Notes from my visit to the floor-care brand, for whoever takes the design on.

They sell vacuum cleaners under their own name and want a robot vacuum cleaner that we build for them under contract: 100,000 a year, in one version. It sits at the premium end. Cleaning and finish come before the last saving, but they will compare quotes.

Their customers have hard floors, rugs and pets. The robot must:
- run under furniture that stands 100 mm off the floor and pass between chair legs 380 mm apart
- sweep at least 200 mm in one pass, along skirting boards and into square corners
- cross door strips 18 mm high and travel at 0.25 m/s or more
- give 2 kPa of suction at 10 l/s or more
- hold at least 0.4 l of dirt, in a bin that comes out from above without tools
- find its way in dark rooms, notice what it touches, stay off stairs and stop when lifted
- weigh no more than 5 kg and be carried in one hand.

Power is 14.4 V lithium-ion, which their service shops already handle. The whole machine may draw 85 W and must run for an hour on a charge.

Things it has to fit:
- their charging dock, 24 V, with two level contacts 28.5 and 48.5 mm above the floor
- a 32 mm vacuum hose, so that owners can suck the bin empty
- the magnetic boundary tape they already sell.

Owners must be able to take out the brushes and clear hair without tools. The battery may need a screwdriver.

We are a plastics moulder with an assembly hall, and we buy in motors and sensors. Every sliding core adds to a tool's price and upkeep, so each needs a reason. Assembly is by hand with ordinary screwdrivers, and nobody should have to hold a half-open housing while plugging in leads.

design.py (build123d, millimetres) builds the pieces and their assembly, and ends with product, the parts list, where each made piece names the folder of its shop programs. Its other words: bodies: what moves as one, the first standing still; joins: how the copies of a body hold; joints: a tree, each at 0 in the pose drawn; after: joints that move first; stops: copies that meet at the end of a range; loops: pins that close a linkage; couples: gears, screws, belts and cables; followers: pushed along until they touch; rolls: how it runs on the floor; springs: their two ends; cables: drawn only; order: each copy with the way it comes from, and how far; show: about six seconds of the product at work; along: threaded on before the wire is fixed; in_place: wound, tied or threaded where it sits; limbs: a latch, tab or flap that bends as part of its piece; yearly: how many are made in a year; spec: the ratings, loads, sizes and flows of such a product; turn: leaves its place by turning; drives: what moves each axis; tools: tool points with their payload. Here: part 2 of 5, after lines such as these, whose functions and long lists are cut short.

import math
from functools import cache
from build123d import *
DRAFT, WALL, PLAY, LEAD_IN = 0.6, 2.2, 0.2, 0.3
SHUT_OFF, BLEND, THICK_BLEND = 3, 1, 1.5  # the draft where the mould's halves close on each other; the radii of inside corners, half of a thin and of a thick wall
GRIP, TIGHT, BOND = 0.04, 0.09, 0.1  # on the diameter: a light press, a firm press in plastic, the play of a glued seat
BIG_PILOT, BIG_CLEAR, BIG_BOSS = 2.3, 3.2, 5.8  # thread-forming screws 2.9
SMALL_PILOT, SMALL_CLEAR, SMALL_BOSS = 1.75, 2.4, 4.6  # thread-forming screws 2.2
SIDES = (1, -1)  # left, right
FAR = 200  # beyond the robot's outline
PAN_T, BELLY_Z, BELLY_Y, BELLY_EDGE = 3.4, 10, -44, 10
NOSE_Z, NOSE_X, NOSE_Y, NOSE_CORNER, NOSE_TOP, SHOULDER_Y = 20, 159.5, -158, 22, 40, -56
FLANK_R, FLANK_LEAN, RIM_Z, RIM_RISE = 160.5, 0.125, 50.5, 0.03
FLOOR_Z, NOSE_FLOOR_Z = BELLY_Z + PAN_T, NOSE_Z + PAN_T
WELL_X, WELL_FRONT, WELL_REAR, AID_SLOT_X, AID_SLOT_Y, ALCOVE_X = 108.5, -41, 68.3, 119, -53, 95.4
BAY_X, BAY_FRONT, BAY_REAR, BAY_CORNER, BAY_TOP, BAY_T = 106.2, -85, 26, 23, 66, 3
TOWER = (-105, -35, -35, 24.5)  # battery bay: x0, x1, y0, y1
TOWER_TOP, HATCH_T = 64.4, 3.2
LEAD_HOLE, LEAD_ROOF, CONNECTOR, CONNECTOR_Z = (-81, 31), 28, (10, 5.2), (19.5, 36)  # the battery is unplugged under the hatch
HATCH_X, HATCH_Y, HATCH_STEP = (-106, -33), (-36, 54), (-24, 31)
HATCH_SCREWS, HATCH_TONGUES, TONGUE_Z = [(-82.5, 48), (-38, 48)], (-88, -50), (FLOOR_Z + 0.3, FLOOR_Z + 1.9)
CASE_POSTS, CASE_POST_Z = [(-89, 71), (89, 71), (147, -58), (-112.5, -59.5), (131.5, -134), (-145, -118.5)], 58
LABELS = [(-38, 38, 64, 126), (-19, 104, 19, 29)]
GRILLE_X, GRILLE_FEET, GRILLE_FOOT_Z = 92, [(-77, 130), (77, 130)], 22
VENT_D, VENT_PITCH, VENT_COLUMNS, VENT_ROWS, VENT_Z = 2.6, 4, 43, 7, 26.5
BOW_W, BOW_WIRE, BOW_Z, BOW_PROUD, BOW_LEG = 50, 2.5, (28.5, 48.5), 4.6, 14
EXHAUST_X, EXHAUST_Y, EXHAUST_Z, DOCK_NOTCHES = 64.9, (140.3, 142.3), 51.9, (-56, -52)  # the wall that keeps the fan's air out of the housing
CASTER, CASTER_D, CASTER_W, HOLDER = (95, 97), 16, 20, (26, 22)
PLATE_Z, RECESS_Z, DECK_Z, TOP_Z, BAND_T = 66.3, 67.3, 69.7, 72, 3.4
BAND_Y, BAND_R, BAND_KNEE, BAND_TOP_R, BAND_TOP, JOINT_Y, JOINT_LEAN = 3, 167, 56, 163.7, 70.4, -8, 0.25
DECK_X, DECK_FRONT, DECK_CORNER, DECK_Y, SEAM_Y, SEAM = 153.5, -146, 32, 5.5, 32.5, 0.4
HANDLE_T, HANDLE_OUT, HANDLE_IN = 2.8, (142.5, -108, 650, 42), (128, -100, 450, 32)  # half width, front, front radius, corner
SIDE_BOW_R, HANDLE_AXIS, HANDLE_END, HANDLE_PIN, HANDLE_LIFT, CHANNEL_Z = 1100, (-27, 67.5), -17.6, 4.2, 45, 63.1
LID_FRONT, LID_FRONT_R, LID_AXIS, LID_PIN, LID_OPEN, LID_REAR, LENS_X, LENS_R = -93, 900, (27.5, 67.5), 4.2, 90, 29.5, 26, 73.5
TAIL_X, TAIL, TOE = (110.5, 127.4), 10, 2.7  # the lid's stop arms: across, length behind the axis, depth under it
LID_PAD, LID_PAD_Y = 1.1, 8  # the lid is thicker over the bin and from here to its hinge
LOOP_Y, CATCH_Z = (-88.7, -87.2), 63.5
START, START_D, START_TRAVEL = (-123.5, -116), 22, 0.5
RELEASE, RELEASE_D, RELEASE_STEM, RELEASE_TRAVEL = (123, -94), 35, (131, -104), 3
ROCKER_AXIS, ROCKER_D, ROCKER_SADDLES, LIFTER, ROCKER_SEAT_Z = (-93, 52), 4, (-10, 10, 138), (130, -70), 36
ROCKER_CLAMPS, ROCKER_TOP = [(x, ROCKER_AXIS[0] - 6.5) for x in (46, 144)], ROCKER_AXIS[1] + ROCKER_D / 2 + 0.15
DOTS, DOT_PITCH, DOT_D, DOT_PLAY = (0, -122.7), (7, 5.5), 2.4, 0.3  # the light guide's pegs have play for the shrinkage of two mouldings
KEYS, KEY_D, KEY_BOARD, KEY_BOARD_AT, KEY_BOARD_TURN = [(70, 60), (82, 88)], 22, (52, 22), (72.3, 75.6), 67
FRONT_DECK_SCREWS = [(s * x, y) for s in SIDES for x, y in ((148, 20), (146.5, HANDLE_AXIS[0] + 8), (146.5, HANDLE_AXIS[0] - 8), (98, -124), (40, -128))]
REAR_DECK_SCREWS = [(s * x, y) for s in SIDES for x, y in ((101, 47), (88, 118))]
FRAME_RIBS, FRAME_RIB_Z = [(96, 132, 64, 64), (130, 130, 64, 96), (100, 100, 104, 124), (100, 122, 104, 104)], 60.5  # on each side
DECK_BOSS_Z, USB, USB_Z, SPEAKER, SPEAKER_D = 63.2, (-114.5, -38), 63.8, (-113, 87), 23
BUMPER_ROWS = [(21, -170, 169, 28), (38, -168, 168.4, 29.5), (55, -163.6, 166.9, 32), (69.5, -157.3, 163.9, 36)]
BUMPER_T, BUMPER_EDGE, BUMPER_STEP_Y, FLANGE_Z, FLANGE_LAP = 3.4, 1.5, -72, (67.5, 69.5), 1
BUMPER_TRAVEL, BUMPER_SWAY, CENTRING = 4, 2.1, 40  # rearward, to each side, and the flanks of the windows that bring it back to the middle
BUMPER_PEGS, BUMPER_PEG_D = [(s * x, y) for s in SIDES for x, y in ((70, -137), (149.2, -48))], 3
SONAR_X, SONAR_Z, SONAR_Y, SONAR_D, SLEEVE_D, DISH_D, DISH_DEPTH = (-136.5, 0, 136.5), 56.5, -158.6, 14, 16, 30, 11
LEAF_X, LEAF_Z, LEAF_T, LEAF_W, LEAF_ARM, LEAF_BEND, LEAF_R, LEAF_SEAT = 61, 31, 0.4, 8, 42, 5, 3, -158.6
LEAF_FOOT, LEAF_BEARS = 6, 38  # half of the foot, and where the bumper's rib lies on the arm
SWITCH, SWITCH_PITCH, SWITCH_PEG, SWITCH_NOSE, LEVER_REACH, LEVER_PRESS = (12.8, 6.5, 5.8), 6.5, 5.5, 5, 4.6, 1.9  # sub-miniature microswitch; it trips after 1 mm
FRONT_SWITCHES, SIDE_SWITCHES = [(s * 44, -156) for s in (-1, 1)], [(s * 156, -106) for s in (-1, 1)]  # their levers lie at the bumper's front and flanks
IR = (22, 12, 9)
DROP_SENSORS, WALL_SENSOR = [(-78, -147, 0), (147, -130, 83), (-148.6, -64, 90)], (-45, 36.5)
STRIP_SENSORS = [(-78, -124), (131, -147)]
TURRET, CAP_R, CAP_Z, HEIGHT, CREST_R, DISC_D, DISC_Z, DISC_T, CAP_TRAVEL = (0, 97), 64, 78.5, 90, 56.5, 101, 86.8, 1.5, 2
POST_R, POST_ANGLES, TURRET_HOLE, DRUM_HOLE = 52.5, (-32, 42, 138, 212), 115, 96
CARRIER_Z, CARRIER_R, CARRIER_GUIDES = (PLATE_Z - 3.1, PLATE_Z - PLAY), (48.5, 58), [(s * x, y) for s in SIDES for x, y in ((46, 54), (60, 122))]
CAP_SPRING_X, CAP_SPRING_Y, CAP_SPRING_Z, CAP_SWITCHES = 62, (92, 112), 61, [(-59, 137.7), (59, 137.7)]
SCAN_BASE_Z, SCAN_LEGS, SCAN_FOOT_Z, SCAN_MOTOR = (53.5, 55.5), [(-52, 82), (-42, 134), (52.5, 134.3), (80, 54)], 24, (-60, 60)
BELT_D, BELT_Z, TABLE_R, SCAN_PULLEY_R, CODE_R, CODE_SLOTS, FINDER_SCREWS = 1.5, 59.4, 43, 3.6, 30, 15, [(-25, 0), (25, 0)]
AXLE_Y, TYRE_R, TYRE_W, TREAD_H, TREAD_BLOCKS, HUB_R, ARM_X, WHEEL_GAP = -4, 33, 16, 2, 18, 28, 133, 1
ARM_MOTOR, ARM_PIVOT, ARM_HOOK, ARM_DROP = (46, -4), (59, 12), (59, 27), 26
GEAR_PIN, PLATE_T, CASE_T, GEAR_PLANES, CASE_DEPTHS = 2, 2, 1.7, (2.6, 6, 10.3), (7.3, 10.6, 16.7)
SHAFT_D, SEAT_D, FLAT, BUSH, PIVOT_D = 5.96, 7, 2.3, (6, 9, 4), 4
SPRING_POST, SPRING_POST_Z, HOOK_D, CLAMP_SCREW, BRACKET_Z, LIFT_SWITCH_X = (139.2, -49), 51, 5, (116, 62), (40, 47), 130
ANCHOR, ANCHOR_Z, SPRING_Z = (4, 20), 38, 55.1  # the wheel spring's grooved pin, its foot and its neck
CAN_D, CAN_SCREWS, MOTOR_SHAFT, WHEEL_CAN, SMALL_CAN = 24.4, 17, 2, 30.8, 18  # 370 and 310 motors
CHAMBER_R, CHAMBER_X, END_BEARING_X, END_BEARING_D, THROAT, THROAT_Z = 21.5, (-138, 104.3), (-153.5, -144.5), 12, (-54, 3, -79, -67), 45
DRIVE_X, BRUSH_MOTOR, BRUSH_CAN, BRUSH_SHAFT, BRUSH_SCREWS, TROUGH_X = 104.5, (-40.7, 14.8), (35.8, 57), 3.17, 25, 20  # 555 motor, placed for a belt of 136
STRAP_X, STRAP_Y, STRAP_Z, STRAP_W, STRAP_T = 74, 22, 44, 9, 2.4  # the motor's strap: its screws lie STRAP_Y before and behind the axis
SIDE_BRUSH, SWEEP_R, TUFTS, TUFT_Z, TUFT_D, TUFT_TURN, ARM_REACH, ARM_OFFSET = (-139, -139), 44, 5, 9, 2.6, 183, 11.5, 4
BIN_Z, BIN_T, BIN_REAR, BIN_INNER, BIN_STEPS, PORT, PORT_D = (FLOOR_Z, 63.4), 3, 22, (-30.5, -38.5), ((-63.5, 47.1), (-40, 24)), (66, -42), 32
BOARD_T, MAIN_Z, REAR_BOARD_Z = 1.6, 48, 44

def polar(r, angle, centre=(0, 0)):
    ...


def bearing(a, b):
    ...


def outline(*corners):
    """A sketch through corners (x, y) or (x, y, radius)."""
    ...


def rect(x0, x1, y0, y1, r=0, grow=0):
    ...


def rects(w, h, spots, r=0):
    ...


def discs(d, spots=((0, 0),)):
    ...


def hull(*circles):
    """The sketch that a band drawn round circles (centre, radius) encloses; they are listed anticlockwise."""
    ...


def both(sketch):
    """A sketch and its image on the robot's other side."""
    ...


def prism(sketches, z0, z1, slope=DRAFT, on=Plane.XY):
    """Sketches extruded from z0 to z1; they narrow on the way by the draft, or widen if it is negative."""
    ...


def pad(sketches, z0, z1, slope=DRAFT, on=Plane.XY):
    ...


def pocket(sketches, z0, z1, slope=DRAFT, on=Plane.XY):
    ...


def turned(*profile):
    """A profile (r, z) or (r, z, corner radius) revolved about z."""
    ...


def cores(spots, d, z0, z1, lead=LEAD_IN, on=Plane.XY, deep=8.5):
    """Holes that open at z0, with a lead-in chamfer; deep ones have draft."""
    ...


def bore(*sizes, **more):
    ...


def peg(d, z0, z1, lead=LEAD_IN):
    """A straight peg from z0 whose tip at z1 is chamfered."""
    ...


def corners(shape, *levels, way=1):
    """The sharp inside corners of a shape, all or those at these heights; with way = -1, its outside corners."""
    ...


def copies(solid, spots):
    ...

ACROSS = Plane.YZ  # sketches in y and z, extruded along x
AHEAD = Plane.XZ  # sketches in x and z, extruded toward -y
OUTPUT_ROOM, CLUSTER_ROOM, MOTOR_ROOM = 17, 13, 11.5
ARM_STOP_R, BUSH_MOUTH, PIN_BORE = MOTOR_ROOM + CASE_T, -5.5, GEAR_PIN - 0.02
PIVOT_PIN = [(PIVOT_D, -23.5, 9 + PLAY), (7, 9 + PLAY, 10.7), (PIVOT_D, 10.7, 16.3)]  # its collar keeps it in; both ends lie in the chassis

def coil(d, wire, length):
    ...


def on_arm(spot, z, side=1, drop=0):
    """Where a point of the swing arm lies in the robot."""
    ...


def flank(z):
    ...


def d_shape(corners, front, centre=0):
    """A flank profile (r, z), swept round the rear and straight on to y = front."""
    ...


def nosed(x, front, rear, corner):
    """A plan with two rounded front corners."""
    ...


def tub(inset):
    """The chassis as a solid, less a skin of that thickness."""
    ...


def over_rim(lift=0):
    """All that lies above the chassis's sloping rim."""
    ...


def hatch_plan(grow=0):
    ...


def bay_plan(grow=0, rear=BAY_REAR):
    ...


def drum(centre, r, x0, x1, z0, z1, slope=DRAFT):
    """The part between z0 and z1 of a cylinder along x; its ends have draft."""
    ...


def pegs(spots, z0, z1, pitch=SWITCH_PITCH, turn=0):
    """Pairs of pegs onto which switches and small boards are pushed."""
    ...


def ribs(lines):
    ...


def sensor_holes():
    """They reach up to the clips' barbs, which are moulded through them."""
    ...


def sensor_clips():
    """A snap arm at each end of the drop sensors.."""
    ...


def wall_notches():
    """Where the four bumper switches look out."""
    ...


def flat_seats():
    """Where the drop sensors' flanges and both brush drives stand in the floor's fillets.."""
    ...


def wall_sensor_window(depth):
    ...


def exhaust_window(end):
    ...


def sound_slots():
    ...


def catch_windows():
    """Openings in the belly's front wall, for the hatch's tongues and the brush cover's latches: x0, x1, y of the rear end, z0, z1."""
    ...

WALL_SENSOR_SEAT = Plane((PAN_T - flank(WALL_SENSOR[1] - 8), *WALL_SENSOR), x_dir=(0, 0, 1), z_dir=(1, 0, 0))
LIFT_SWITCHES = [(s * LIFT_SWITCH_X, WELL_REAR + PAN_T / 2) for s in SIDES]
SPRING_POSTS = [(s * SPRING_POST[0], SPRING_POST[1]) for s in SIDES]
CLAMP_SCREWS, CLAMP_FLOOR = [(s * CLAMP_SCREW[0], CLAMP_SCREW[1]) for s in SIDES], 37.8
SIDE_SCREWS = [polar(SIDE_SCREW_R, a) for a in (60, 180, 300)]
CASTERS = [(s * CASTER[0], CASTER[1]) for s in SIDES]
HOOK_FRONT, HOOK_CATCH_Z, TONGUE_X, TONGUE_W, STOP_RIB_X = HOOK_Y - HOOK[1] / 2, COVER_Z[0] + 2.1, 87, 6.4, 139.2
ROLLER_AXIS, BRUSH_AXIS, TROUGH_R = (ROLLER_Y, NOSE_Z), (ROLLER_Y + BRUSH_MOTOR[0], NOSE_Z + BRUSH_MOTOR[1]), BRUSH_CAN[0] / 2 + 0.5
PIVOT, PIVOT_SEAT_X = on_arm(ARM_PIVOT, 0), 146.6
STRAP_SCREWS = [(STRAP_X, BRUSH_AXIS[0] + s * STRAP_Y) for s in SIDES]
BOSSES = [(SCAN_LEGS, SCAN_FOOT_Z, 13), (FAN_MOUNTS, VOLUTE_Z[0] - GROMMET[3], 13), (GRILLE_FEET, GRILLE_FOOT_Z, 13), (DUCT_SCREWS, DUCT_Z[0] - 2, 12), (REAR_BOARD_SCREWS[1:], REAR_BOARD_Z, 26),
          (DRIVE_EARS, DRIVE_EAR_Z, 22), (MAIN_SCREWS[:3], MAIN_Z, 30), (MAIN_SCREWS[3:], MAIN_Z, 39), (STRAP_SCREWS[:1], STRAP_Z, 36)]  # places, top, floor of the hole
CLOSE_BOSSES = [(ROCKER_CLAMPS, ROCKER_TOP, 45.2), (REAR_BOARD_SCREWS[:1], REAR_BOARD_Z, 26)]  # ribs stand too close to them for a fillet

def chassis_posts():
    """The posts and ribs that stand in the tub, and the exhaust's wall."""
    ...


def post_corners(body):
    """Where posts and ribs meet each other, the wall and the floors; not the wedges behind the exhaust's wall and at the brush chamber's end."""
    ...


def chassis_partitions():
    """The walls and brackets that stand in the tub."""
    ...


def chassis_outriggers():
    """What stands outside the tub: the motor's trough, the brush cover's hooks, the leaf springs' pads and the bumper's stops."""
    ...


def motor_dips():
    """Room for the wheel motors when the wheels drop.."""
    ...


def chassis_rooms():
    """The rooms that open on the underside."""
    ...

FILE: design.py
def bracket_plan():
    return rect(WELL_X + 1.5, 122.5, PIVOT.Y - 3.6, WELL_REAR + 1)


def under_brackets():
    """The room under the swing arms' brackets; it widens downward, and so do the walls that carry them."""
    return prism(both(bracket_plan()), BRACKET_Z[0], NOSE_Z - 1, -SHUT_OFF)


def chassis_fittings():
    """The swing arms' brackets and stops, the brush motor's cradle, and pegs and clips for switches and sensors.."""
    bracket = bracket_plan()
    with BuildPart() as part:
        pad(both(bracket - rect(WELL_X + 4.3, 119.7, 0, WELL_REAR + 2) + discs(BIG_BOSS + 2.4, [CLAMP_SCREW])), *BRACKET_Z)
        pad(both(bracket & rect(0, FAR, CLAMP_SCREW[1], FAR)), BRACKET_Z[0], BRACKET_Z[0] + WALL, 0)
        add([room & prism(rect(-FAR, FAR, WELL_REAR - 0.6, FAR), BRACKET_Z[0], NOSE_Z)[0] for room in under_brackets()])
        pad(both(rect(STOP_RIB_X - 1.2, STOP_RIB_X + 1.2, on_arm(ARM_MOTOR, 0, 1, ARM_DROP).Y + ARM_STOP_R - 0.08, WELL_REAR + 1)), NOSE_Z, 28)
        pad(discs(BIG_BOSS + 0.6, CLAMP_SCREWS), BRACKET_Z[0], CLAMP_FLOOR - 1.2)
        add([seat & tub(PAN_T / 2) for seat in prism(both(rect(PIVOT_SEAT_X, FAR, PIVOT.Y - 4.6, PIVOT.Y + 4.6)), PIVOT.Z + 3, NOSE_Z, -DRAFT)])  # they carry the pivots' outer ends
        add(drum(BRUSH_AXIS, TROUGH_R + 1, STRAP_X - STRAP_W / 2, STRAP_X + STRAP_W / 2, NOSE_FLOOR_Z, 0) - drum(BRUSH_AXIS, BRUSH_CAN[0] / 2, 0, FAR, NOSE_FLOOR_Z, 0))
        pad(discs(BIG_BOSS, STRAP_SCREWS[1:]), STRAP_Z, NOSE_FLOOR_Z - 1, -DRAFT)
        add(sensor_clips())
        pad(discs(3.4, [RELEASE_STEM]), ROCKER_SEAT_Z, ROCKER_SEAT_Z + 3, 3)
        pegs(FRONT_SWITCHES, NOSE_FLOOR_Z, NOSE_FLOOR_Z + SWITCH_PEG)
        pegs(SIDE_SWITCHES, NOSE_FLOOR_Z, NOSE_FLOOR_Z + SWITCH_PEG, turn=90)
        pegs(LIFT_SWITCHES, NOSE_FLOOR_Z + 0.6, NOSE_FLOOR_Z + 0.6 + SWITCH_PEG)
        pegs(STRIP_SENSORS, NOSE_FLOOR_Z, NOSE_FLOOR_Z + 2.4, 9)
    return part.part


def chassis_holes():
    groove = hull(((PIVOT.Y, PIVOT.Z), PIVOT_D / 2 + 0.02), ((PIVOT.Y, PIVOT.Z + 10), PIVOT_D / 2 + 0.13))
    saddle = hull((ROCKER_AXIS, ROCKER_D / 2 + 0.1), ((ROCKER_AXIS[0], ROCKER_AXIS[1] + 5), ROCKER_D / 2 + 0.2))
    with BuildPart() as part:
        add([prism(groove, s * x0, s * x1, 0, ACROSS)[0] for s in SIDES for x0, x1 in ((WELL_X, 124), (PIVOT_SEAT_X - 1, ARM_X + PIVOT_PIN[2][2] + PLAY))] + [prism(saddle, x - 3, x + 3, 0, ACROSS)[0] for x in ROCKER_SADDLES])
        add([hole for spots, top, floor in BOSSES + CLOSE_BOSSES + [(CLAMP_SCREWS, BRACKET_Z[1], CLAMP_FLOOR), (HATCH_SCREWS, 14.6, 23), (STRAP_SCREWS[1:], STRAP_Z, 36)] for hole in cores(spots, BIG_PILOT, top, floor)])
        add(cores(CASE_POSTS, BIG_BOSS + 3 * PLAY, CASE_POST_Z + 1, CASE_POST_Z) + cores([(s * LEAF_X, LEAF_Z) for s in SIDES], SMALL_PILOT, -LEAF_SEAT, -LEAF_SEAT - 7, on=AHEAD))
        add(cores(SPRING_POSTS, ANCHOR[0] - TIGHT, SPRING_POST_Z, ANCHOR_Z, deep=FAR) + sensor_holes() + wall_sensor_window(7) + exhaust_window(EXHAUST_Y[1] + 1))
        pad(rects(1.8, 5, [(x, sum(EXHAUST_Y) / 2) for x in DOCK_NOTCHES]), EXHAUST_Z - 2, EXHAUST_Z, 0)
        pad(discs(BIG_CLEAR, CASE_POSTS), CASE_POST_Z, CASE_POST_Z - 3, 0)
        pad(rects(CONNECTOR[0] + PLAY, CONNECTOR[1] + PLAY, [LEAD_HOLE]), 25, LEAD_ROOF, 0)
        pad([discs(12.2, [SIDE_BRUSH]), discs(SMALL_CLEAR, SIDE_SCREWS).moved(Pos(*SIDE_BRUSH))], NOSE_Z, NOSE_FLOOR_Z, 0)
        pad(rects(*HOLDER, CASTERS, 6), BELLY_Z, FLOOR_Z, 0)
        pad([rect(*label, r=2) for label in LABELS], BELLY_Z, BELLY_Z + 0.4, 0)
        add([prism(rect(x0, x1, z0, z1), -BELLY_Y + 2, -y, 0, AHEAD)[0] for x0, x1, y, z0, z1 in catch_windows()])
    return part.part


def make_chassis():
    with BuildPart() as part:
        add(tub(0))
        add([tub(PAN_T), over_rim()], mode=Mode.SUBTRACT)
        fillet(corners(part.part, NOSE_Z), 1.2)
        fillet(corners(part.part, FLOOR_Z, NOSE_FLOOR_Z), THICK_BLEND)
        pocket(rect(-FAR, FAR, -FAR, SHOULDER_Y - 2), NOSE_TOP, TOP_Z, -SHUT_OFF)
        pocket(rect(-GRILLE_X, GRILLE_X, 100, FAR), NOSE_Z, TOP_Z, -DRAFT)
        add(drum(ROLLER_AXIS, CHAMBER_R + PAN_T, CHAMBER_X[0] - PAN_T, CHAMBER_X[1] + 1, NOSE_Z, TOP_Z))
        fillet(corners(part.part, NOSE_FLOOR_Z).filter_by(Axis.X), THICK_BLEND)
        add(chassis_posts())
        fillet(post_corners(part.part), BLEND)
        pocket(wall_notches(), NOSE_FLOOR_Z, TOP_Z, -SHUT_OFF)
        pocket(flat_seats(), NOSE_FLOOR_Z, NOSE_FLOOR_Z + THICK_BLEND, -DRAFT)
        pocket(sound_slots(), RIM_Z - 4, TOP_Z, -DRAFT)
        add(chassis_outriggers())
        add(chassis_partitions())
        add(chassis_rooms(), mode=Mode.SUBTRACT)
        add(chassis_fittings())
        add(chassis_holes(), mode=Mode.SUBTRACT)
    return part.part


def bow_y(z):
    return flank(z) + BOW_PROUD


def make_rear_grille():
    """Its roof and cheeks close the exhaust's room. The bows are glued in against a shoulder, which takes the dock's push and lets their leads pass."""
    legs = [(s * (BOW_W - BOW_WIRE) / 2, z) for s in SIDES for z in BOW_Z]
    vents = [(VENT_PITCH * (i - (VENT_COLUMNS - 1) / 2), VENT_Z + VENT_PITCH * k) for i in range(VENT_COLUMNS) for k in range(VENT_ROWS)]
    with BuildPart() as part:
        add(tub(0))
        add([tub(PAN_T), over_rim()], mode=Mode.SUBTRACT)
        add(prism(rect(-GRILLE_X + PLAY, GRILLE_X - PLAY, NOSE_Z + 0.1, TOP_Z), -100, -FAR, 0, AHEAD), mode=Mode.INTERSECT)
        feet = rects(8, WALL, [(x, GRILLE_FOOT_Z + WALL / 2) for x, _ in GRILLE_FEET])
        add([foot & tub(PAN_T / 2) for foot in prism(feet, -GRILLE_FEET[0][1] + 4, -145, -DRAFT, AHEAD)])
        add([boss & tub(PAN_T / 2) for x, z in legs for boss in prism(discs(6, [(x, z)]) + rect(x - 1.5, x + 1.5, z, z + 3.9), BOW_LEG + 1.6 - bow_y(z), -FAR, -DRAFT, AHEAD)])
        cheek, roof = EXHAUST_X + 0.5, EXHAUST_Z + PLAY
        hood = rect(-cheek - 1.2, cheek + 1.2, GRILLE_FOOT_Z, roof + 1.2) - rect(-cheek, cheek, 0, roof)
        add([piece & tub(PAN_T / 2) for piece in prism(hood, -EXHAUST_Y[0], -BAND_R, -DRAFT, AHEAD)])
        pocket(discs(BIG_CLEAR, GRILLE_FEET), GRILLE_FOOT_Z - 1, GRILLE_FOOT_Z + 3, 0)
        for x, z in legs:
            pocket(discs(BOW_WIRE + BOND, [(x, z)]), BOW_LEG - bow_y(z), -FAR, 0, AHEAD)
        pocket(discs(1.6, legs), -120, -FAR, 0, AHEAD)
        pocket(discs(VENT_D, [v for v in vents if min(math.dist(v, leg) for leg in legs) > 5]), -120, -FAR, 0, AHEAD)
    return part.part


BOW_R = 4


def make_charging_bow():
    half = (BOW_W - BOW_WIRE) / 2
    with BuildPart() as part:
        with BuildLine() as path:
            FilletPolyline((-half, -BOW_LEG), (-half, 0), (half, 0), (half, -BOW_LEG), radius=BOW_R)
        with BuildSketch(Plane((-half, -BOW_LEG, 0), z_dir=(0, 1, 0))):
            Circle(BOW_WIRE / 2)
        sweep(path=path.line)
    return part.part


def make_hatch():
    with BuildPart() as part:
        pad(hatch_plan(-PLAY), BELLY_Z, BELLY_Z + HATCH_T)
        pad(discs(7.7, HATCH_SCREWS), BELLY_Z + HATCH_T, 14.6, 0)
        pad([rect(x - 4, x + 4, HATCH_Y[0] + 0.3, TOWER[2] + 1.4) for x in HATCH_TONGUES], BELLY_Z + HATCH_T, TONGUE_Z[1], 0)
        pad([rect(x - 4, x + 4, HATCH_Y[0] - 2, TOWER[2] + 1.4) for x in HATCH_TONGUES], *TONGUE_Z, 0)
        add(motor_dips(), mode=Mode.SUBTRACT)
        pocket(discs(5.8, HATCH_SCREWS), BELLY_Z, BELLY_Z + 2.5, 0)
        pocket(discs(BIG_CLEAR, HATCH_SCREWS), BELLY_Z, 15, 0)
    return part.part


CELL, PACK_LENGTH, GUARD_T = 18.4, 68.5, 3  # 18650 cells, and the protection board beside them
PACK_HEIGHT = CELL * (1 + math.sqrt(3))


def make_battery():
    """Eight cells in three rows, with their protection board."""
    cells = [(CELL * (i - (n - 1) / 2), CELL / 2 + row * CELL * math.sqrt(3) / 2) for row, n in enumerate((3, 2, 3)) for i in range(n)]
    with BuildPart() as part:
        pad(discs(CELL - 0.05, cells) + rect(-CELL, 1.5 * CELL + GUARD_T, CELL / 2 - 2, PACK_HEIGHT - CELL / 2), -PACK_LENGTH / 2, PACK_LENGTH / 2, 0, ACROSS)
    return part.part


def barbs(half, catch, reach=0.5):
    """A pair of barbs on sides that lie half from the middle; they catch at that height and lead in below it."""
    return both(outline((half - 0.5, catch), (half + reach, catch), (half + reach, catch - 0.4), (half - 0.1, catch - 2), (half - 0.5, catch - 2)))


def make_battery_connector():
    """It clips into its opening from above."""
    with BuildPart() as part:
        pad(rects(*CONNECTOR, [(0, 0)], 0.5), *CONNECTOR_Z, 0)
        pad(rects(CONNECTOR[0] + 2.4, CONNECTOR[1], [(0, 0)], 0.5), LEAD_ROOF, LEAD_ROOF + 1, 0)
        pad(barbs(CONNECTOR[0] / 2, LEAD_ROOF - WALL - 0.05), -1.5, 1.5, 0, AHEAD)
    return part.part


BATTERY_PAD = (60, 46, 1.5)


def make_battery_pad():
    with BuildPart() as part:
        pad(rects(*BATTERY_PAD[:2], [(0, 0)], 3), 0, BATTERY_PAD[2], 0)
    return part.part


def barrel(d, width, hole, crown):
    """A crowned roller about z; large ones are cored from both ends."""
    with BuildPart() as part:
        with BuildSketch(Plane.XZ):
            with BuildLine():
                Polyline((d / 2 - crown, -width / 2), (0, -width / 2), (0, width / 2), (d / 2 - crown, width / 2))
                ThreePointArc((d / 2 - crown, width / 2), (d / 2, 0), (d / 2 - crown, -width / 2))
            make_face()
        revolve(axis=Axis.Z)
        for s in SIDES:
            bore([(0, 0)], hole, s * width / 2, 0)
        if d > 12:
            add([ring for s in SIDES for ring in prism(discs(d - 2 * crown - 3.2) - discs(hole + 3), s * width / 2, s * 1.2, 1)], mode=Mode.SUBTRACT)
    return part.part


def make_rear_roller():
    return barrel(CASTER_D, CASTER_W, 3.4, 1.5)


HOLDER_LOW, HOLDER_TOP, CASTER_BORE = 4.6, 25, 2.97
TAB_W, TAB_TIP, TAB_SLOT, TAB_ROOT = 6, FLOOR_Z + 0.05, 1.2, HOLDER_TOP - 3  # each barb is on a tab that hangs in the holder's side wall


def tab_slot():
    """The cut that frees a barb's tab at its sides and its tip."""
    tab, out, low, r = TAB_W / 2, TAB_W / 2 + TAB_SLOT, TAB_TIP - TAB_SLOT, 0.5
    return outline((-out, low, r), (out, low, r), (out, TAB_ROOT, r), (tab, TAB_ROOT, r), (tab, TAB_TIP), (-tab, TAB_TIP), (-tab, TAB_ROOT, r), (-out, TAB_ROOT, r))


def make_roller_holder():
    """Clips into the floor from below; its nose leads thresholds under the roller."""
    w, d = HOLDER
    with BuildPart() as part:
        loft([outline((-w / 2 - g, -d / 2 - nose, 9), (w / 2 + g, -d / 2 - nose, 9), (w / 2 + g, d / 2 + g, 5), (-w / 2 - g, d / 2 + g, 5)).moved(Pos(0, 0, z)) for z, g, nose in ((HOLDER_LOW, 0.6, 2), (BELLY_Z - 1, 1.98, 9.48), (BELLY_Z, 2, 9.5))], ruled=True)
        pad(rects(w - PLAY, d - PLAY, [(0, 0)], 5.9), BELLY_Z, HOLDER_TOP)
        pocket(rects(CASTER_W + 1.2, CASTER_D + 1.6, [(0, 0)], 2.5), HOLDER_LOW, HOLDER_TOP - 1.8)
        fillet(corners(part.part, HOLDER_TOP - 1.8), BLEND)
        pocket(rect(-7, 7, -d / 2 - 4, -d / 2 - 1.5, 1), BELLY_Z, BELLY_Z - 2, 0)
        barb = outline((w / 2 - 1, TAB_TIP), (w / 2 + 0.4, TAB_TIP), (w / 2 + 0.4, FLOOR_Z + 0.6), (w / 2 - 0.3, FLOOR_Z + 2.6), (w / 2 - 1, FLOOR_Z + 2.6))
        pad(both(barb), -TAB_W / 2, TAB_W / 2, 0, AHEAD)
        pocket([tab_slot(), discs(CASTER_BORE, [(0, CASTER_D / 2)])], -w, w, 0, ACROSS)
    return part.part


def make_ir_sensor():
    """Sender and receiver look down from z = -PAN_T, side by side behind a window."""
    with BuildPart() as part:
        pad(rects(*IR[:2], [(0, 0)], 1.5), -PAN_T, IR[2], 0)
        pad(rects(IR[0] - 6, IR[1] + 2.4, [(0, 0)]), 0, 1.5, 0)
        pocket(rects(8.5, 8.5, [(s * 4.9, 0) for s in SIDES], 1), -PAN_T, -PAN_T + 0.6, 0)
    return part.part


def make_strip_sensor():
    with BuildPart() as part:
        pad(rects(13, 8, [(0, 0)], 1) - discs(2, [(s * 4.5, 0) for s in SIDES]), 0, BOARD_T, 0)
        pad(rects(4, 4, [(0, 0)]), BOARD_T, BOARD_T + 1.5, 0)
    return part.part


def make_switch():
    with BuildPart() as part:
        pad(rect(-SWITCH[0] / 2, SWITCH[0] / 2, -SWITCH_NOSE, SWITCH[1] - SWITCH_NOSE) - discs(2, [(s * SWITCH_PITCH / 2, 0) for s in SIDES]), 0, SWITCH[2], 0)
    return part.part


LEVER_ROOT, LEVER_TIP, LEVER_TURN = (-SWITCH[0] / 2 + 0.6, -SWITCH_NOSE), (7, -SWITCH_NOSE - LEVER_REACH), 18


def make_switch_lever():
    """It is hinged at its root; the switch's own spring holds it out."""
    with BuildPart() as part:
        pad(outline(LEVER_ROOT, (LEVER_ROOT[0], LEVER_ROOT[1] - 0.3), LEVER_TIP, (LEVER_TIP[0], LEVER_TIP[1] + 0.3)), 0.9, SWITCH[2] - 0.9, 0)
    return part.part


# Bumper

def bumper_body(inset):
    rows = [(z, nosed(x - 0.85 * inset, front + inset * (1 + (z - BUMPER_ROWS[0][0]) / 500), 30, corner - inset)) for z, front, x, corner in BUMPER_ROWS]
    return Solid.make_loft([plan.wire().moved(Pos(0, 0, z)) for z, plan in rows])


def joint_y(z):
    """The slanted end of the rear band."""
    return JOINT_Y - (BAND_TOP - z) * JOINT_LEAN


def wing_cut(grow=0):
    """What the bumper leaves free on each flank, seen from the side."""
    gap, low = BUMPER_TRAVEL + PLAY + grow, RIM_Z + 0.5 + grow
    return outline((BUMPER_STEP_Y - 9 - grow, 0), (FAR, 0), (FAR, HEIGHT), (joint_y(HEIGHT) - gap, HEIGHT), (joint_y(low) - gap, low), (BUMPER_STEP_Y + 9 - grow, low, 8))


def dishes():
    """The bores for the ultrasonic sensors, and the funnels in front of them."""
    r = SLEEVE_D / 2 - 0.05
    funnel = turned((0, -3.6), (r, -3.6), (r, 0), (r + 0.35, 0), (DISH_D / 2, DISH_DEPTH), (DISH_D / 2 + 2, 50), (0, 50))
    return [funnel.moved(Plane((x, SONAR_Y, SONAR_Z), x_dir=(1, 0, 2), z_dir=(0, -1, 0)).location) for x in SONAR_X]


def bumper_tabs(grow=0, travel=0, sway=0):
    plans = [rect(x - 6 - sway, x + 6 + sway, DECK_FRONT, y + 5 + travel, grow=grow) for x, y in BUMPER_PEGS[::2]]
    return plans + [rect(x - math.copysign(5.5 + sway, x), math.copysign(DECK_X, x), y - 8, y + 5 + travel, grow=grow) for x, y in BUMPER_PEGS[1::2]]


def bumper_windows():
    """The bumper floats on four pegs. The springs draw the greased V of each window onto its peg, and so centre it.."""
    rise = BUMPER_SWAY * math.tan(math.radians(CENTRING))
    corners = ((0, 0), (-BUMPER_SWAY, rise), (-BUMPER_SWAY, BUMPER_TRAVEL), (BUMPER_SWAY, BUMPER_TRAVEL), (BUMPER_SWAY, rise))
    return [hull(*[((x + dx, y - dy - 0.1), BUMPER_PEG_D / 2 + 0.1) for dx, dy in corners]) for x, y in BUMPER_PEGS]


SEAT_Y = SONAR_Y + 3
LEAF_TOUCH = polar(LEAF_BEARS, -LEAF_BEND, (LEAF_X + LEAF_FOOT, LEAF_SEAT - LEAF_T))


def make_bumper():
    low, (x, y) = BUMPER_ROWS[0][0], LEAF_TOUCH
    with BuildPart() as part:
        add(bumper_body(0))
        for k in (0, -1):
            fillet(part.faces().sort_by(Axis.Z)[k].edges().sort_by(Axis.Y)[:-1], BUMPER_EDGE)
        add(bumper_body(BUMPER_T) & prism(rect(-FAR, FAR, -FAR, FAR), 0, FLANGE_Z[0], 0)[0], mode=Mode.SUBTRACT)
        pocket(nosed(DECK_X - FLANGE_LAP, DECK_FRONT + FLANGE_LAP, FAR, DECK_CORNER - 2) - bumper_tabs(), *FLANGE_Z, 0)
        pocket(bumper_windows(), *FLANGE_Z, 0)
        pocket(wing_cut(), -FAR, FAR, 0, ACROSS)
        # Seats for the sensors, and two ribs whose ramps bend the leaf springs back as the top comes down
        seats = [Solid.make_loft([(AHEAD.offset(-y) * hull(((x, z), r), ((x, FLANGE_Z[0] + 10), r + 0.5)).wire()) for y, z, r in ((SONAR_Y - 9, SONAR_Z, DISH_D / 2 + 1.5), (SEAT_Y + 0.4, SONAR_Z, SLEEVE_D / 2 + 1.8))], True) for x in SONAR_X]
        seats = [seat & prism(rect(-FAR, FAR, -FAR, SEAT_Y + 0.15), FLANGE_Z[0] + 1, 0)[0] for seat in seats]
        ramp = prism(outline((y - 5, low), (y + 1, LEAF_Z - LEAF_W / 2 + 1), (y + 1, SONAR_Z), (-FAR, SONAR_Z), (-FAR, low)), -FAR, FAR, 0, ACROSS)[0]
        pushers = [rib & ramp for rib in prism(both(rect(x - 1.8, x, -FAR, y - 0.15)), low, SONAR_Z, -DRAFT)]
        middle = bumper_body(BUMPER_T / 2)
        add([piece & middle for piece in seats + pushers])
        add(dishes(), mode=Mode.SUBTRACT)
        pocket([hull(((x, SONAR_Z), SLEEVE_D / 2 + 1.4), ((x, SONAR_Z - 20), SLEEVE_D / 2 + 1.7)) for x in SONAR_X[::2]], -SEAT_Y - 0.1, -SEAT_Y - 8, 0, AHEAD)
    return part.part


SONAR_LENGTH, CONE_D, GUARD_DEPTH = 9, 10.5, 0.5
SONAR_BOARD = 17


def make_sonar():
    """Ultrasonic ranging module: the transducer looks along -z, its cone behind a cross; the board at its back carries driver, amplifier and comparator."""
    with BuildPart() as part:
        pad(discs(SONAR_D), 0, SONAR_LENGTH, 0)
        pad(discs(SONAR_BOARD), SONAR_LENGTH, SONAR_LENGTH + BOARD_T, 0)
        pad(rects(9, 9, [(0, 0)]), SONAR_LENGTH + BOARD_T, SONAR_LENGTH + BOARD_T + 1.5, 0)
        pocket([discs(CONE_D - 0.5) - discs(7) - rects(SONAR_D, 1.5, [(0, 0)]) - rects(1.5, SONAR_D, [(0, 0)]), discs(2.6)], 0, GUARD_DEPTH, 0)
        pocket(discs(CONE_D), GUARD_DEPTH, GUARD_DEPTH + 1, 0)
    return part.part


def make_sonar_cone():
    with BuildPart() as part:
        pad(discs(CONE_D), GUARD_DEPTH, GUARD_DEPTH + 1, 0)
    return part.part


def make_sonar_sleeve():
    with BuildPart() as part:
        add(turned((SONAR_D / 2 - 0.15, 0), (SLEEVE_D / 2 - 0.2, 0), (SLEEVE_D / 2 + 0.12, 0.4), (SLEEVE_D / 2 + 0.12, 3.1), (SLEEVE_D / 2 + 1.2, 3.1), (SLEEVE_D / 2 + 1.2, 5.5), (SONAR_D / 2 - 0.15, 5.5)))
    return part.part


def make_bumper_spring():
    """A strip whose foot is screwed to the chassis; its arm presses the bumper out."""
    centre = (LEAF_FOOT, LEAF_T + LEAF_R)
    with BuildPart() as part:
        with BuildSketch(Plane.XZ):
            with BuildLine():
                ends = [polar(LEAF_ARM, LEAF_BEND, polar(r, LEAF_BEND - 90, centre)) for r in (LEAF_R, LEAF_R + LEAF_T)]
                for r, end in zip((LEAF_R, LEAF_R + LEAF_T), ends):
                    arc = CenterArc(centre, r, -90, LEAF_BEND)
                    Line((-LEAF_FOOT, centre[1] - r), arc @ 0)
                    Line(arc @ 1, end)
                Line(*ends)
                Line((-LEAF_FOOT, 0), (-LEAF_FOOT, LEAF_T))
            make_face()
        extrude(amount=LEAF_W / 2, both=True)
        pocket(discs(SMALL_CLEAR), 0, LEAF_T, 0)
    return part.part


# Top frame, decks, lid and handle

def bow(sizes, grow=0, rear=SEAM_Y):
    """The plan of the lid's opening or the handle: bowed sides and front."""
    half, front, front_r, corner = sizes
    with BuildSketch() as sketch:
        add(rect(-FAR, FAR, -FAR, rear))
        for x, y, r in ((0, front + front_r, front_r), (half - SIDE_BOW_R, SEAM_Y, SIDE_BOW_R), (SIDE_BOW_R - half, SEAM_Y, SIDE_BOW_R)):
            with Locations(Location((x, y), 90)):
                Circle(r + grow, mode=Mode.INTERSECT)
        fillet(sketch.vertices().sort_by(Axis.Y)[:2], corner + grow)
    return sketch.sketch


def handle_plan(grow, end):
    return bow(HANDLE_OUT, grow, end) - bow(HANDLE_IN, -grow)


def deck_plan(grow=0):
    return nosed(DECK_X + grow, DECK_FRONT - grow, DECK_Y, DECK_CORNER + grow) + (discs(2 * (DECK_X + grow), [(0, DECK_Y)]) & rect(-FAR, FAR, DECK_Y, FAR))


def band(inset):
    top = (BAND_TOP_R, BAND_TOP, 1.8) if not inset else (BAND_TOP_R + 0.7 - inset, PLATE_Z)
    return d_shape([(BAND_R + 0.1 - inset, RIM_Z - 3), (BAND_R - inset, BAND_KNEE, 20), top], -30, BAND_Y - 0.2 * inset)


def key_board_plan(grow=0):
    return rects(KEY_BOARD[0] + 2 * grow, KEY_BOARD[1] + 2 * grow, [(0, 0)], 2 + grow)

def release_lug(grow=0):
    return rect(RELEASE_D / 2 - 2, RELEASE_D / 2 + 1.8, -4, 4, grow=grow).moved(Location(RELEASE, -75))


def light_plan(grow=0):
    return rects(3 * DOT_PITCH[0] + 6 + 2 * grow, 3 * DOT_PITCH[1] + 5.6 + 2 * grow, [DOTS], 1.5)


DOT_SPOTS = [(DOTS[0] + (i - 1.5) * DOT_PITCH[0], DOTS[1] + (k - 1.5) * DOT_PITCH[1]) for i in range(4) for k in range(4)]
HANDLE_PIN_X, LID_PIN_X, CHANNEL_END, USB_HOLE, ARM_STOP = (139.5, 145.5), (TAIL_X[0], 131.2), HANDLE_END + 2, (7, 15), (148.2, AXLE_Y)
USB_BODY, USB_LEDGE = (4.6, 12), USB_Z + 1.6
CAP_PEGS = [[(s * CAP_SPRING_X, y) for s in SIDES] for y in CAP_SPRING_Y]


def tyre_rooms():
    return prism(both(rect(114.5, ARM_X + 0.3, -22.5, AXLE_Y + 10)), RECESS_Z, 0, -SHUT_OFF)


def gate_room(grow=0):
    """Keeps the vestige of the release button's gate off the frame.."""
    return discs(5 + 2 * grow, [polar(RELEASE_D / 2 - 1.4, 0, RELEASE)])


def lifter_hole():
    return rect(LIFTER[0] - 2, LIFTER[0] + 2, LIFTER[1] - 7, LIFTER[1] + 2.2)


def make_top_frame():
    """The grey band round the rear, and the plate under the white decks."""
    channel_low, screws, lid_low = CHANNEL_Z - WALL, FRONT_DECK_SCREWS + REAR_DECK_SCREWS, LID_AXIS[1] - LID_PIN / 2
    with BuildPart() as part:
        add(band(0))
        add(band(BAND_T), mode=Mode.SUBTRACT)
        fillet(corners(part.part, PLATE_Z), THICK_BLEND)
        add(over_rim(0.5), mode=Mode.INTERSECT)
        pocket(outline((joint_y(0), 0), (joint_y(HEIGHT), HEIGHT), (-FAR, HEIGHT), (-FAR, 0)), -FAR, FAR, 0, ACROSS)
        pocket(deck_plan(0.3), DECK_Z, TOP_Z, 0)
        pad(nosed(DECK_X - FLANGE_LAP - BUMPER_SWAY, DECK_FRONT + FLANGE_LAP + BUMPER_TRAVEL, 0, DECK_CORNER - 1), PLATE_Z, DECK_Z)  # its edges stop the bumper, in front and at the sides
        pocket(bay_plan(1.1, SEAM_Y - 1.1) + rect(-TAIL_X[1] - 0.5, TAIL_X[1] + 0.5, LID_AXIS[0] - 4.5, SEAM_Y + 0.4) + rect(-7, 7, ROCKER_AXIS[0] - 4.5, 0)
               + both(rect(*TAIL_X, SEAM_Y - 1, LID_AXIS[0] + TAIL + 0.5, grow=0.5)), PLATE_Z, DECK_Z, -DRAFT)
        # Under the plate
        pad([handle_plan(SEAM + WALL, CHANNEL_END + WALL), discs(RELEASE_D + 5, [RELEASE]), release_lug(2.4), gate_room(WALL)], PLATE_Z, channel_low)
        pad(discs(8.8, screws), PLATE_Z, DECK_BOSS_Z - 2)
        pad(both(ribs(FRAME_RIBS)), PLATE_Z, FRAME_RIB_Z)
        pad(discs(BIG_BOSS, CASE_POSTS), CASE_POST_Z, PLATE_Z, -DRAFT)
        pad(discs(7.4, [RELEASE_STEM]), channel_low, channel_low - 3, 0)
        pad([rect(x - 1.2, x + 1.2, ROCKER_AXIS[0] - 5, ROCKER_AXIS[0] + 3) for x in ROCKER_SADDLES[:2]], ROCKER_TOP, PLATE_Z, -DRAFT)  # they take the lid's pull on the latch
        pad(both(rects(2, 7, [ARM_STOP])), TYRE_R + OUTPUT_ROOM + CASE_T - 0.1, PLATE_Z, -DRAFT)
        pad([tab & nosed(DECK_X, DECK_FRONT + 2, 0, 1) for tab in bumper_tabs(2.6, BUMPER_TRAVEL, BUMPER_SWAY)], RECESS_Z, RECESS_Z - 3, 0)
        pad(both(rect(HANDLE_PIN_X[0] + 2, HANDLE_PIN_X[1] + 2, HANDLE_AXIS[0] - 4.2, HANDLE_AXIS[0] + 4.2)), PLATE_Z, CHANNEL_Z)
        pad(both(rect(TAIL_X[1] + 0.5, LID_PIN_X[1] + 2.4, LID_AXIS[0] - 4.8, LID_AXIS[0] + 4.8)), PLATE_Z, lid_low - WALL)
        pad([rib for x in (TAIL_X[0] + 1.4, sum(TAIL_X) / 2, TAIL_X[1] - 1.4) for rib in both(rect(x - 1.2, x + 1.2, LID_AXIS[0] - 9, LID_AXIS[0] - TOE - 0.02))], LID_AXIS[1] - TAIL + 0.3, PLATE_Z, -DRAFT)  # they stop the open lid
        pad(both(rect(TAIL_X[0] - 0.5, HANDLE_IN[0] + 3, LID_PAD_Y - 1.5, LID_AXIS[0] - 4.6)), PLATE_Z, PLATE_Z - LID_PAD, 0)
        pad(discs(SMALL_BOSS, CARRIER_GUIDES), PLATE_Z, CARRIER_Z[0] - PLAY)
        pad(rects(USB_HOLE[0] + 3.6, USB_HOLE[1] + 3.6, [USB], 2), PLATE_Z, USB_Z, 0)
        pad(discs(SPEAKER_D + 3.6, [SPEAKER]) - discs(SPEAKER_D + 0.1, [SPEAKER]), PLATE_Z, PLATE_Z - 3, 0)
        pad(discs(2.4, CAP_PEGS[0]), CAP_SPRING_Z - 1.4, PLATE_Z, -DRAFT)
        pad(discs(START_D + 7, [START]), PLATE_Z, START_LEDGE - 2, 0)
        pad(rects(2, 6, [(WALL_SENSOR_SEAT.origin.X + IR[2] + 1 + PLAY, WALL_SENSOR[0])]), WALL_SENSOR[1] + IR[0] / 2 - 3, PLATE_Z, -DRAFT)  # keeps the wall sensor in
        pegs(CAP_SWITCHES, PLATE_Z, PLATE_Z - SWITCH_PEG)
        # From above
        pocket([handle_plan(SEAM, CHANNEL_END), discs(RELEASE_D + 0.6, [RELEASE]), release_lug(0.3), gate_room()], DECK_Z, CHANNEL_Z)
        pocket(both(rect(BAY_X, TAIL_X[1], LID_PAD_Y - 0.5, LID_AXIS[0])), DECK_Z, DECK_Z - LID_PAD - PLAY, 0)
        pocket(discs(SMALL_BOSS + 0.4, screws), DECK_Z, DECK_BOSS_Z)
        pocket(discs(START_D + 3.6, [START]), DECK_Z, START_LEDGE)
        pocket(discs(START_D - 2, [START]), START_LEDGE, START_LEDGE - 2, 0)
        pocket([discs(TURRET_HOLE, [TURRET]), light_plan(0.3), key_board_plan(0.6).moved(Location(KEY_BOARD_AT, KEY_BOARD_TURN))], DECK_Z, PLATE_Z)
        pocket(bumper_tabs(0.35, BUMPER_TRAVEL, BUMPER_SWAY), DECK_Z, RECESS_Z, 0)
        add(copies(peg(BUMPER_PEG_D, RECESS_Z, FLANGE_Z[1]), BUMPER_PEGS))
        for axis, d, (x0, x1) in ((HANDLE_AXIS, HANDLE_PIN, HANDLE_PIN_X), (LID_AXIS, LID_PIN, LID_PIN_X)):
            add([prism(hull((axis, d / 2 + 0.1), ((axis[0], TOP_Z), d / 2 + 0.2)), s * x0, s * (x1 + 0.35), 0, ACROSS)[0] for s in SIDES], mode=Mode.SUBTRACT)
        add(tyre_rooms(), mode=Mode.SUBTRACT)
        pocket([discs(SMALL_CLEAR, screws), discs(4.2, [RELEASE_STEM]), lifter_hole()], CHANNEL_Z + 1, CASE_POST_Z - 1)
        pocket(rects(USB_HOLE[0] + 0.04, USB_HOLE[1] + 0.04, [USB], 1), DECK_Z, USB_LEDGE)
        pocket(rects(USB_BODY[0] + PLAY, USB_BODY[1] + PLAY, [USB], 0.6), USB_LEDGE, USB_Z, 0)
        bore(CASE_POSTS, BIG_PILOT, CASE_POST_Z, PLATE_Z + 0.3)
        bore(CARRIER_GUIDES, SMALL_PILOT, CARRIER_Z[0] - PLAY, DECK_Z)
    return part.part


def deck(plan, screws):
    """A white panel with a rounded outer edge and screw bosses."""
    with BuildPart() as part:
        pad(deck_plan(), DECK_Z, TOP_Z, 0)
        fillet(part.faces().sort_by(Axis.Z)[-1].edges(), 1.3)
        add(prism(plan, DECK_Z, TOP_Z, 0), mode=Mode.INTERSECT)
        pad(discs(SMALL_BOSS + 0.1, screws), DECK_Z, DECK_BOSS_Z, 1)
        bore(screws, SMALL_PILOT + 0.05, DECK_BOSS_Z, DECK_Z + 0.4, deep=0)
    return part.part


def make_front_deck():
    opening = [bow(HANDLE_OUT, SEAM, HANDLE_END + 1.6), bow(HANDLE_IN), discs(RELEASE_D + 2 * SEAM, [RELEASE]), discs(START_D + SEAM, [START]), discs(DOT_D, DOT_SPOTS)]
    with BuildPart() as part:
        add(deck(rect(-FAR, FAR, -FAR, SEAM_Y - SEAM) - opening, FRONT_DECK_SCREWS))
        add(turned((0, TOP_Z), (START_D / 2 + 4, TOP_Z), (START_D / 2, TOP_Z - 0.7), (0, TOP_Z - 0.7)).moved(Pos(*START)), mode=Mode.SUBTRACT)
    return part.part


def make_rear_deck():
    depth = 0.7
    radius = (KEY_D / 2) ** 2 / (2 * depth) + depth / 2
    middle = (TURRET[0], TURRET[1] + CAP_TRAVEL / 2)
    notches = [hull((polar(POST_R, a, middle), r), (polar(POST_R - 8, a, middle), r)) for a, r in [(-90, 3.4)] + [(a, 3.7) for a in POST_ANGLES]]  # for the cap's posts
    with BuildPart() as part:
        add(deck(rect(-FAR, FAR, SEAM_Y, FAR) - discs(DRUM_HOLE, [TURRET]) - notches, REAR_DECK_SCREWS))
        with Locations(*[(*key, TOP_Z - depth + radius) for key in KEYS]):
            Sphere(radius, rotation=(90, 0, 0), mode=Mode.SUBTRACT)
    return part.part


def lens_plan(grow=0):
    return discs(2 * (LENS_R + grow), [TURRET]) & rect(-LENS_X - grow, LENS_X + grow, 0, LID_REAR)


def make_lid():
    with BuildPart() as part:
        pad((bow(HANDLE_IN, -SEAM, LID_REAR + 1).moved(Pos(0, 1)) & rect(-FAR, FAR, -FAR, LID_REAR) & discs(2 * LID_FRONT_R, [(0, LID_FRONT + LID_FRONT_R)])) - lens_plan(), DECK_Z, TOP_Z, 0)
        pad(bay_plan(-1.5, 17), DECK_Z, DECK_Z - 2.5, 1)
        pocket(bay_plan(-3.3, 17), DECK_Z - 2.5, DECK_Z - LID_PAD, 1)
        pad(both(rect(LENS_X + 4.5, TAIL_X[1] - 0.5, LID_PAD_Y, LID_REAR - 1)), DECK_Z, DECK_Z - LID_PAD, 0)
        pad(rect(-6, 6, *LOOP_Y), DECK_Z, CATCH_Z - 2.6)
        pocket(outline((LOOP_Y[0] - 0.2, CATCH_Z - 2.6), (LOOP_Y[0] + 0.7, CATCH_Z - 2.6), (LOOP_Y[0] - 0.2, CATCH_Z - 0.4)), -7, 7, 0, ACROSS)  # lead-in for the hook
        pocket(rect(-3.2, 3.2, CATCH_Z, DECK_Z - 1), -LOOP_Y[0] + 1, -LOOP_Y[1] - 0.1, 0, AHEAD)
        pad(rects(2, 14, [(x, THROAT[3] - 6) for x in THROAT[:2]]), DECK_Z - LID_PAD, BIN_Z[1] + BIN_T + 0.05)  # they hold the bin on its gasket
        (y, z), r = LID_AXIS, LID_PIN / 2
        tail = outline((y - r, DECK_Z), (y - r, z), (y, z - r), (y + TAIL - 2.5, z - r), (y + TAIL - 1.5, z - TOE), (y + TAIL + 1, z - TOE), (y + TAIL + 1, DECK_Z - 0.3), (LID_REAR, DECK_Z - 0.3), (LID_REAR, DECK_Z))
        for s in SIDES:
            add(prism(tail, 0, s * FAR, 0, ACROSS)[0] & prism(rect(s * TAIL_X[0], s * TAIL_X[1], 0, y + TAIL), DECK_Z, z - TOE - 1)[0])
            pad(discs(LID_PIN, [LID_AXIS]), s * (LID_PIN_X[0] + 1), s * LID_PIN_X[1], 0, ACROSS)
    return part.part


def make_hinge_element():
    """The lens in the middle of the lid's rear edge."""
    with BuildPart() as part:
        pad(lens_plan(-SEAM), DECK_Z, TOP_Z, 0)
        pad(rect(-LENS_X - 4, LENS_X + 4, 18, LID_REAR - 1, 1), DECK_Z - 1.5, DECK_Z, 0)
    return part.part


HEEL_R = HANDLE_AXIS[1] - CHANNEL_Z - 0.05
HEEL = polar(HEEL_R, HANDLE_LIFT - 90, HANDLE_AXIS)


def make_handle():
    (y, z), r, slope = HANDLE_AXIS, HEEL_R, 1.5  # a die casting needs more draft than a moulding
    with BuildPart() as part:
        pad(handle_plan(0, HANDLE_END), z, TOP_Z, slope)
        pad(handle_plan(0, HANDLE_END), z, z - r, slope)
        pocket(outline((y, z - r), polar(r / math.cos(math.radians(HANDLE_LIFT / 2)), HANDLE_LIFT / 2 - 90, HANDLE_AXIS) + (r - 0.01,), polar(11, HANDLE_LIFT, HEEL), (0, z - r - 1), (y - 5, z - r - 1), (y - 5, z - r)), -FAR, FAR, 0, ACROSS)  # the heel stops it at 45 degrees
        pocket(handle_plan(-HANDLE_T, HANDLE_END - HANDLE_T), z - r, DECK_Z, slope)
        chamfer(corners(part.part, DECK_Z), 0.8)
        pad(handle_plan(-HANDLE_T / 2, HANDLE_END) & (rect(LIFTER[0] - 1, FAR, LIFTER[1] - 5.5, LIFTER[1] - 3.5) + rect(LIFTER[0] - 1, LIFTER[0] + 1, LIFTER[1] - 5.5, LIFTER[1] + 3)), z - r, DECK_Z, -slope)  # the latch's finger lifts it here
        for s in SIDES:
            pad(discs(HANDLE_PIN, [HANDLE_AXIS]), s * HANDLE_PIN_X[0], s * HANDLE_PIN_X[1], 0, ACROSS)
    return part.part


STEM_Z = ROCKER_AXIS[1] + ROCKER_D / 2


def make_release_button():
    low = CHANNEL_Z + RELEASE_TRAVEL
    with BuildPart() as part:
        pad(discs(RELEASE_D, [RELEASE]) - bow(HANDLE_OUT, 0.6) - rect(0, RELEASE[0] - 16, -FAR, FAR), low, TOP_Z)
        pocket(discs(RELEASE_D - 3.6, [RELEASE]) - bow(HANDLE_OUT, 2.4), low, TOP_Z - 2)
        pad(release_lug() - discs(RELEASE_D - 2, [RELEASE]), low, DECK_Z)
        pad(discs(4.1, [RELEASE_STEM]), TOP_Z - 1, STEM_Z)
        fillet(part.faces().sort_by(Axis.Z)[0].edges(), 1.2)
    return part.part


HOOK_ARM, HOOK_W, HOOK_TIP, HOOK_TOP = (ROCKER_AXIS[0] + 0.5, ROCKER_AXIS[0] + 3.5), 5.6, LOOP_Y[1] + 0.7, DECK_Z - 0.5
HOOK_CATCH = [(y, CATCH_Z + 0.1 + (LOOP_Y[1] - y) / 2) for y in (HOOK_ARM[1], HOOK_TIP)]  # square to the line from the shaft, so a pull on the lid can't open it
HOOK_ROOT = HOOK_ARM[1] - (HOOK_CATCH[0][1] - ROCKER_AXIS[1]) * math.tan(math.radians(SHUT_OFF))
HOOK_RAMP = 62  # the closing lid turns the hook aside up to a friction of 0.5


def make_latch_rocker():
    """The button presses its lever: the hook lets the lid go, and the finger lifts the handle.."""
    (y, z), r = ROCKER_AXIS, ROCKER_D / 2
    with BuildPart() as part:
        pad(discs(ROCKER_D, [ROCKER_AXIS]), ROCKER_SADDLES[0] - 3, ROCKER_CLAMPS[1][0] + 3, 0, ACROSS)
        for x in (ROCKER_SADDLES[1] + 1.6, ROCKER_SADDLES[2] - 3.2):
            pad(discs(ROCKER_D + 2, [ROCKER_AXIS]), x, x + 1.5, 0, ACROSS)
        crest = HOOK_TIP - (HOOK_TOP - CATCH_Z - 0.3) / math.tan(math.radians(HOOK_RAMP))
        hook = outline((y - 1.6, z), (HOOK_ROOT, z), *HOOK_CATCH, (HOOK_TIP, CATCH_Z + 0.3), (crest, HOOK_TOP), (crest - 1.6, HOOK_TOP), (HOOK_ARM[0], CATCH_Z))
        add(prism(hook, -HOOK_W, HOOK_W, 0, ACROSS)[0] & prism(rect(-HOOK_W / 2, HOOK_W / 2, -FAR, 0), z, TOP_Z)[0])
        pad(rect(RELEASE_STEM[0] - 3.5, RELEASE_STEM[0] + 3.5, RELEASE_STEM[1] - 4, y, 1), z - r + 0.1, z + r, 0)
        pad(discs(3.4, [RELEASE_STEM]), z, z - r - 2, 3)
        pad(rect(LIFTER[0] - 1.5, LIFTER[0] + 1.5, y, LIFTER[1] + 1.5), z - 1.5, z + 1.5, 0)
        pad(rects(3, 3, [LIFTER]), z + 1.5, CHANNEL_Z - 0.1)
    return part.part


LATCH_SPRING = (5, 0.45, ROCKER_AXIS[1] - ROCKER_D / 2 + 0.1 - ROCKER_SEAT_Z)


def make_latch_spring():
    return coil(*LATCH_SPRING)


KEY_Z, KEY_STEM = MAIN_Z + BOARD_T, 6
START_FLANGE = (DECK_Z - 1.9, DECK_Z - 0.5)  # clear of the deck, which so can't hold the switch down
START_LEDGE, PLUNGER_TOP = START_FLANGE[0] - START_TRAVEL - PLAY, START_FLANGE[0] + 0.5


def make_start_button():
    """Captive between deck and frame; its cross only rests on the switch's plunger, so the two needn't be in line."""
    r = START_D / 2
    with BuildPart() as part:
        add(turned((0, TOP_Z + 0.2), (r - 0.05, TOP_Z + 0.2, 0.8), (r, START_FLANGE[1]), (r + 1.2, START_FLANGE[1]), (r + 1.2, START_FLANGE[0]), (r - 1.8, START_FLANGE[0]), (r - 1.9, TOP_Z - 1.8), (0, TOP_Z - 1.8)))
        pad(rects(KEY_STEM + 2, 1.2, [(0, 0)]) + rects(1.2, KEY_STEM + 2, [(0, 0)]), TOP_Z - 1.8, PLUNGER_TOP, 0)
    return part.part


def make_bin_sensor():
    """Hall switch in an SC-59 case; the bin's magnet gives it 10 mT, and it needs 4.5."""
    with BuildPart() as part:
        pad(rects(1.6, 3, [(0, 0)]), 0, 1.1, 0)
    return part.part


def make_start_switch():
    with BuildPart() as part:
        pad(rects(12, 12, [(0, 0)], 0.8), 0, 4, 0)
        pocket(discs(KEY_STEM + 0.1), 4, 1, 0)
    return part.part


def make_start_plunger():
    with BuildPart() as part:
        add(peg(KEY_STEM, 1 + START_TRAVEL, PLUNGER_TOP - KEY_Z))
    return part.part


def make_light_guide():
    with BuildPart() as part:
        pad(light_plan(), DECK_Z - 2, DECK_Z, 0)
        add(copies(peg(DOT_D - DOT_PLAY, DECK_Z, TOP_Z, 0.2), DOT_SPOTS))
    return part.part


def make_usb_socket():
    """It clips in from above; its head takes the plug's push."""
    with BuildPart() as part:
        pad(rects(USB_HOLE[0] - PLAY, USB_HOLE[1] - PLAY, [(0, 0)], 1), USB_LEDGE, USB_Z + 3.2, 0)
        pad(rects(*USB_BODY, [(0, 0)], 0.6), USB_Z - 4, USB_LEDGE, 0)
        pad(barbs(USB_BODY[1] / 2, USB_Z - 0.05), -1.5, 1.5, 0, ACROSS)
        pocket(rects(1.85, 6.9, [(0, 0)], 0.6), USB_Z + 3.2, USB_Z - 1.8, 0)  # micro-USB B
    return part.part


def make_usb_cover():
    with BuildPart() as part:
        pad(rects(USB_HOLE[0] + 0.3, USB_HOLE[1] + 0.3, [(0, 0)], 1.1), 0, 2.4, 0)
        pocket(rects(4, 2, [(0, USB_HOLE[1] / 2 - 2)], 0.6), 2.4, 1.2, 0)
    return part.part


def make_speaker():
    with BuildPart() as part:
        add(turned((0, 0), (SPEAKER_D / 2, 0), (SPEAKER_D / 2, -5), (SPEAKER_D / 2 - 1.5, -5), (4, -3), (2, -3.8), (0, -3.8)))
    return part.part


# Turret and scanner; their pieces lie about the turret's axis

POSTS = [polar(POST_R, a) for a in POST_ANGLES]
GUIDES = [(x - TURRET[0], y - TURRET[1]) for x, y in CARRIER_GUIDES]
LEGS = [(x - TURRET[0], y - TURRET[1]) for x, y in SCAN_LEGS]
SCAN_AXIS = (SCAN_MOTOR[0] - TURRET[0], SCAN_MOTOR[1] - TURRET[1])
SCAN_CAN_TURN = bearing((0, 0), SCAN_AXIS) + 90
SCAN_CAN_SCREWS = [polar(s * CAN_SCREWS / 2, SCAN_CAN_TURN, SCAN_AXIS) for s in SIDES]
GATE_AT, GATE_EAR = (-CODE_R, 0), 5.5
GATE_SCREW = (GATE_AT[0], GATE_AT[1] + GATE_EAR)


def make_turret_cap():
    """A sloping rim on five posts; the disc lies sunk behind its crest."""
    seat, ledge = DISC_D / 2 + PLAY, DISC_Z - 1.8
    with BuildPart() as part:
        add(turned((CAP_R, CAP_Z), (CAP_R - 0.05, CAP_Z + 2.5, 5), (CREST_R + 0.6, HEIGHT + 0.3, 1.6), (seat, DISC_Z + DISC_T), (seat, DISC_Z), (seat - 5, DISC_Z), (seat - 5, ledge),
                   (seat + 1.5, ledge), (CREST_R - 1, ledge + 1.6, 1), (CAP_R - 3.2, CAP_Z + 1.5), (CAP_R - 3, CAP_Z)))
        pad([discs(SMALL_BOSS, POSTS), rects(2.4, 4, [(0, -POST_R)], 1)], CARRIER_Z[1], DISC_Z - 0.1, -DRAFT)
        bore(POSTS, SMALL_PILOT, CARRIER_Z[1], CARRIER_Z[1] + 9)
    return part.part


def make_turret_disc():
    with BuildPart() as part:
        pad(discs(DISC_D), 0, DISC_T, 0)
        fillet(part.faces().sort_by(Axis.Z)[-1].edges(), 0.5)
    return part.part


CARRIER_REAR = CAP_SWITCHES[0][1] - SWITCH_NOSE - LEVER_REACH - CAP_TRAVEL + LEVER_PRESS - TURRET[1]
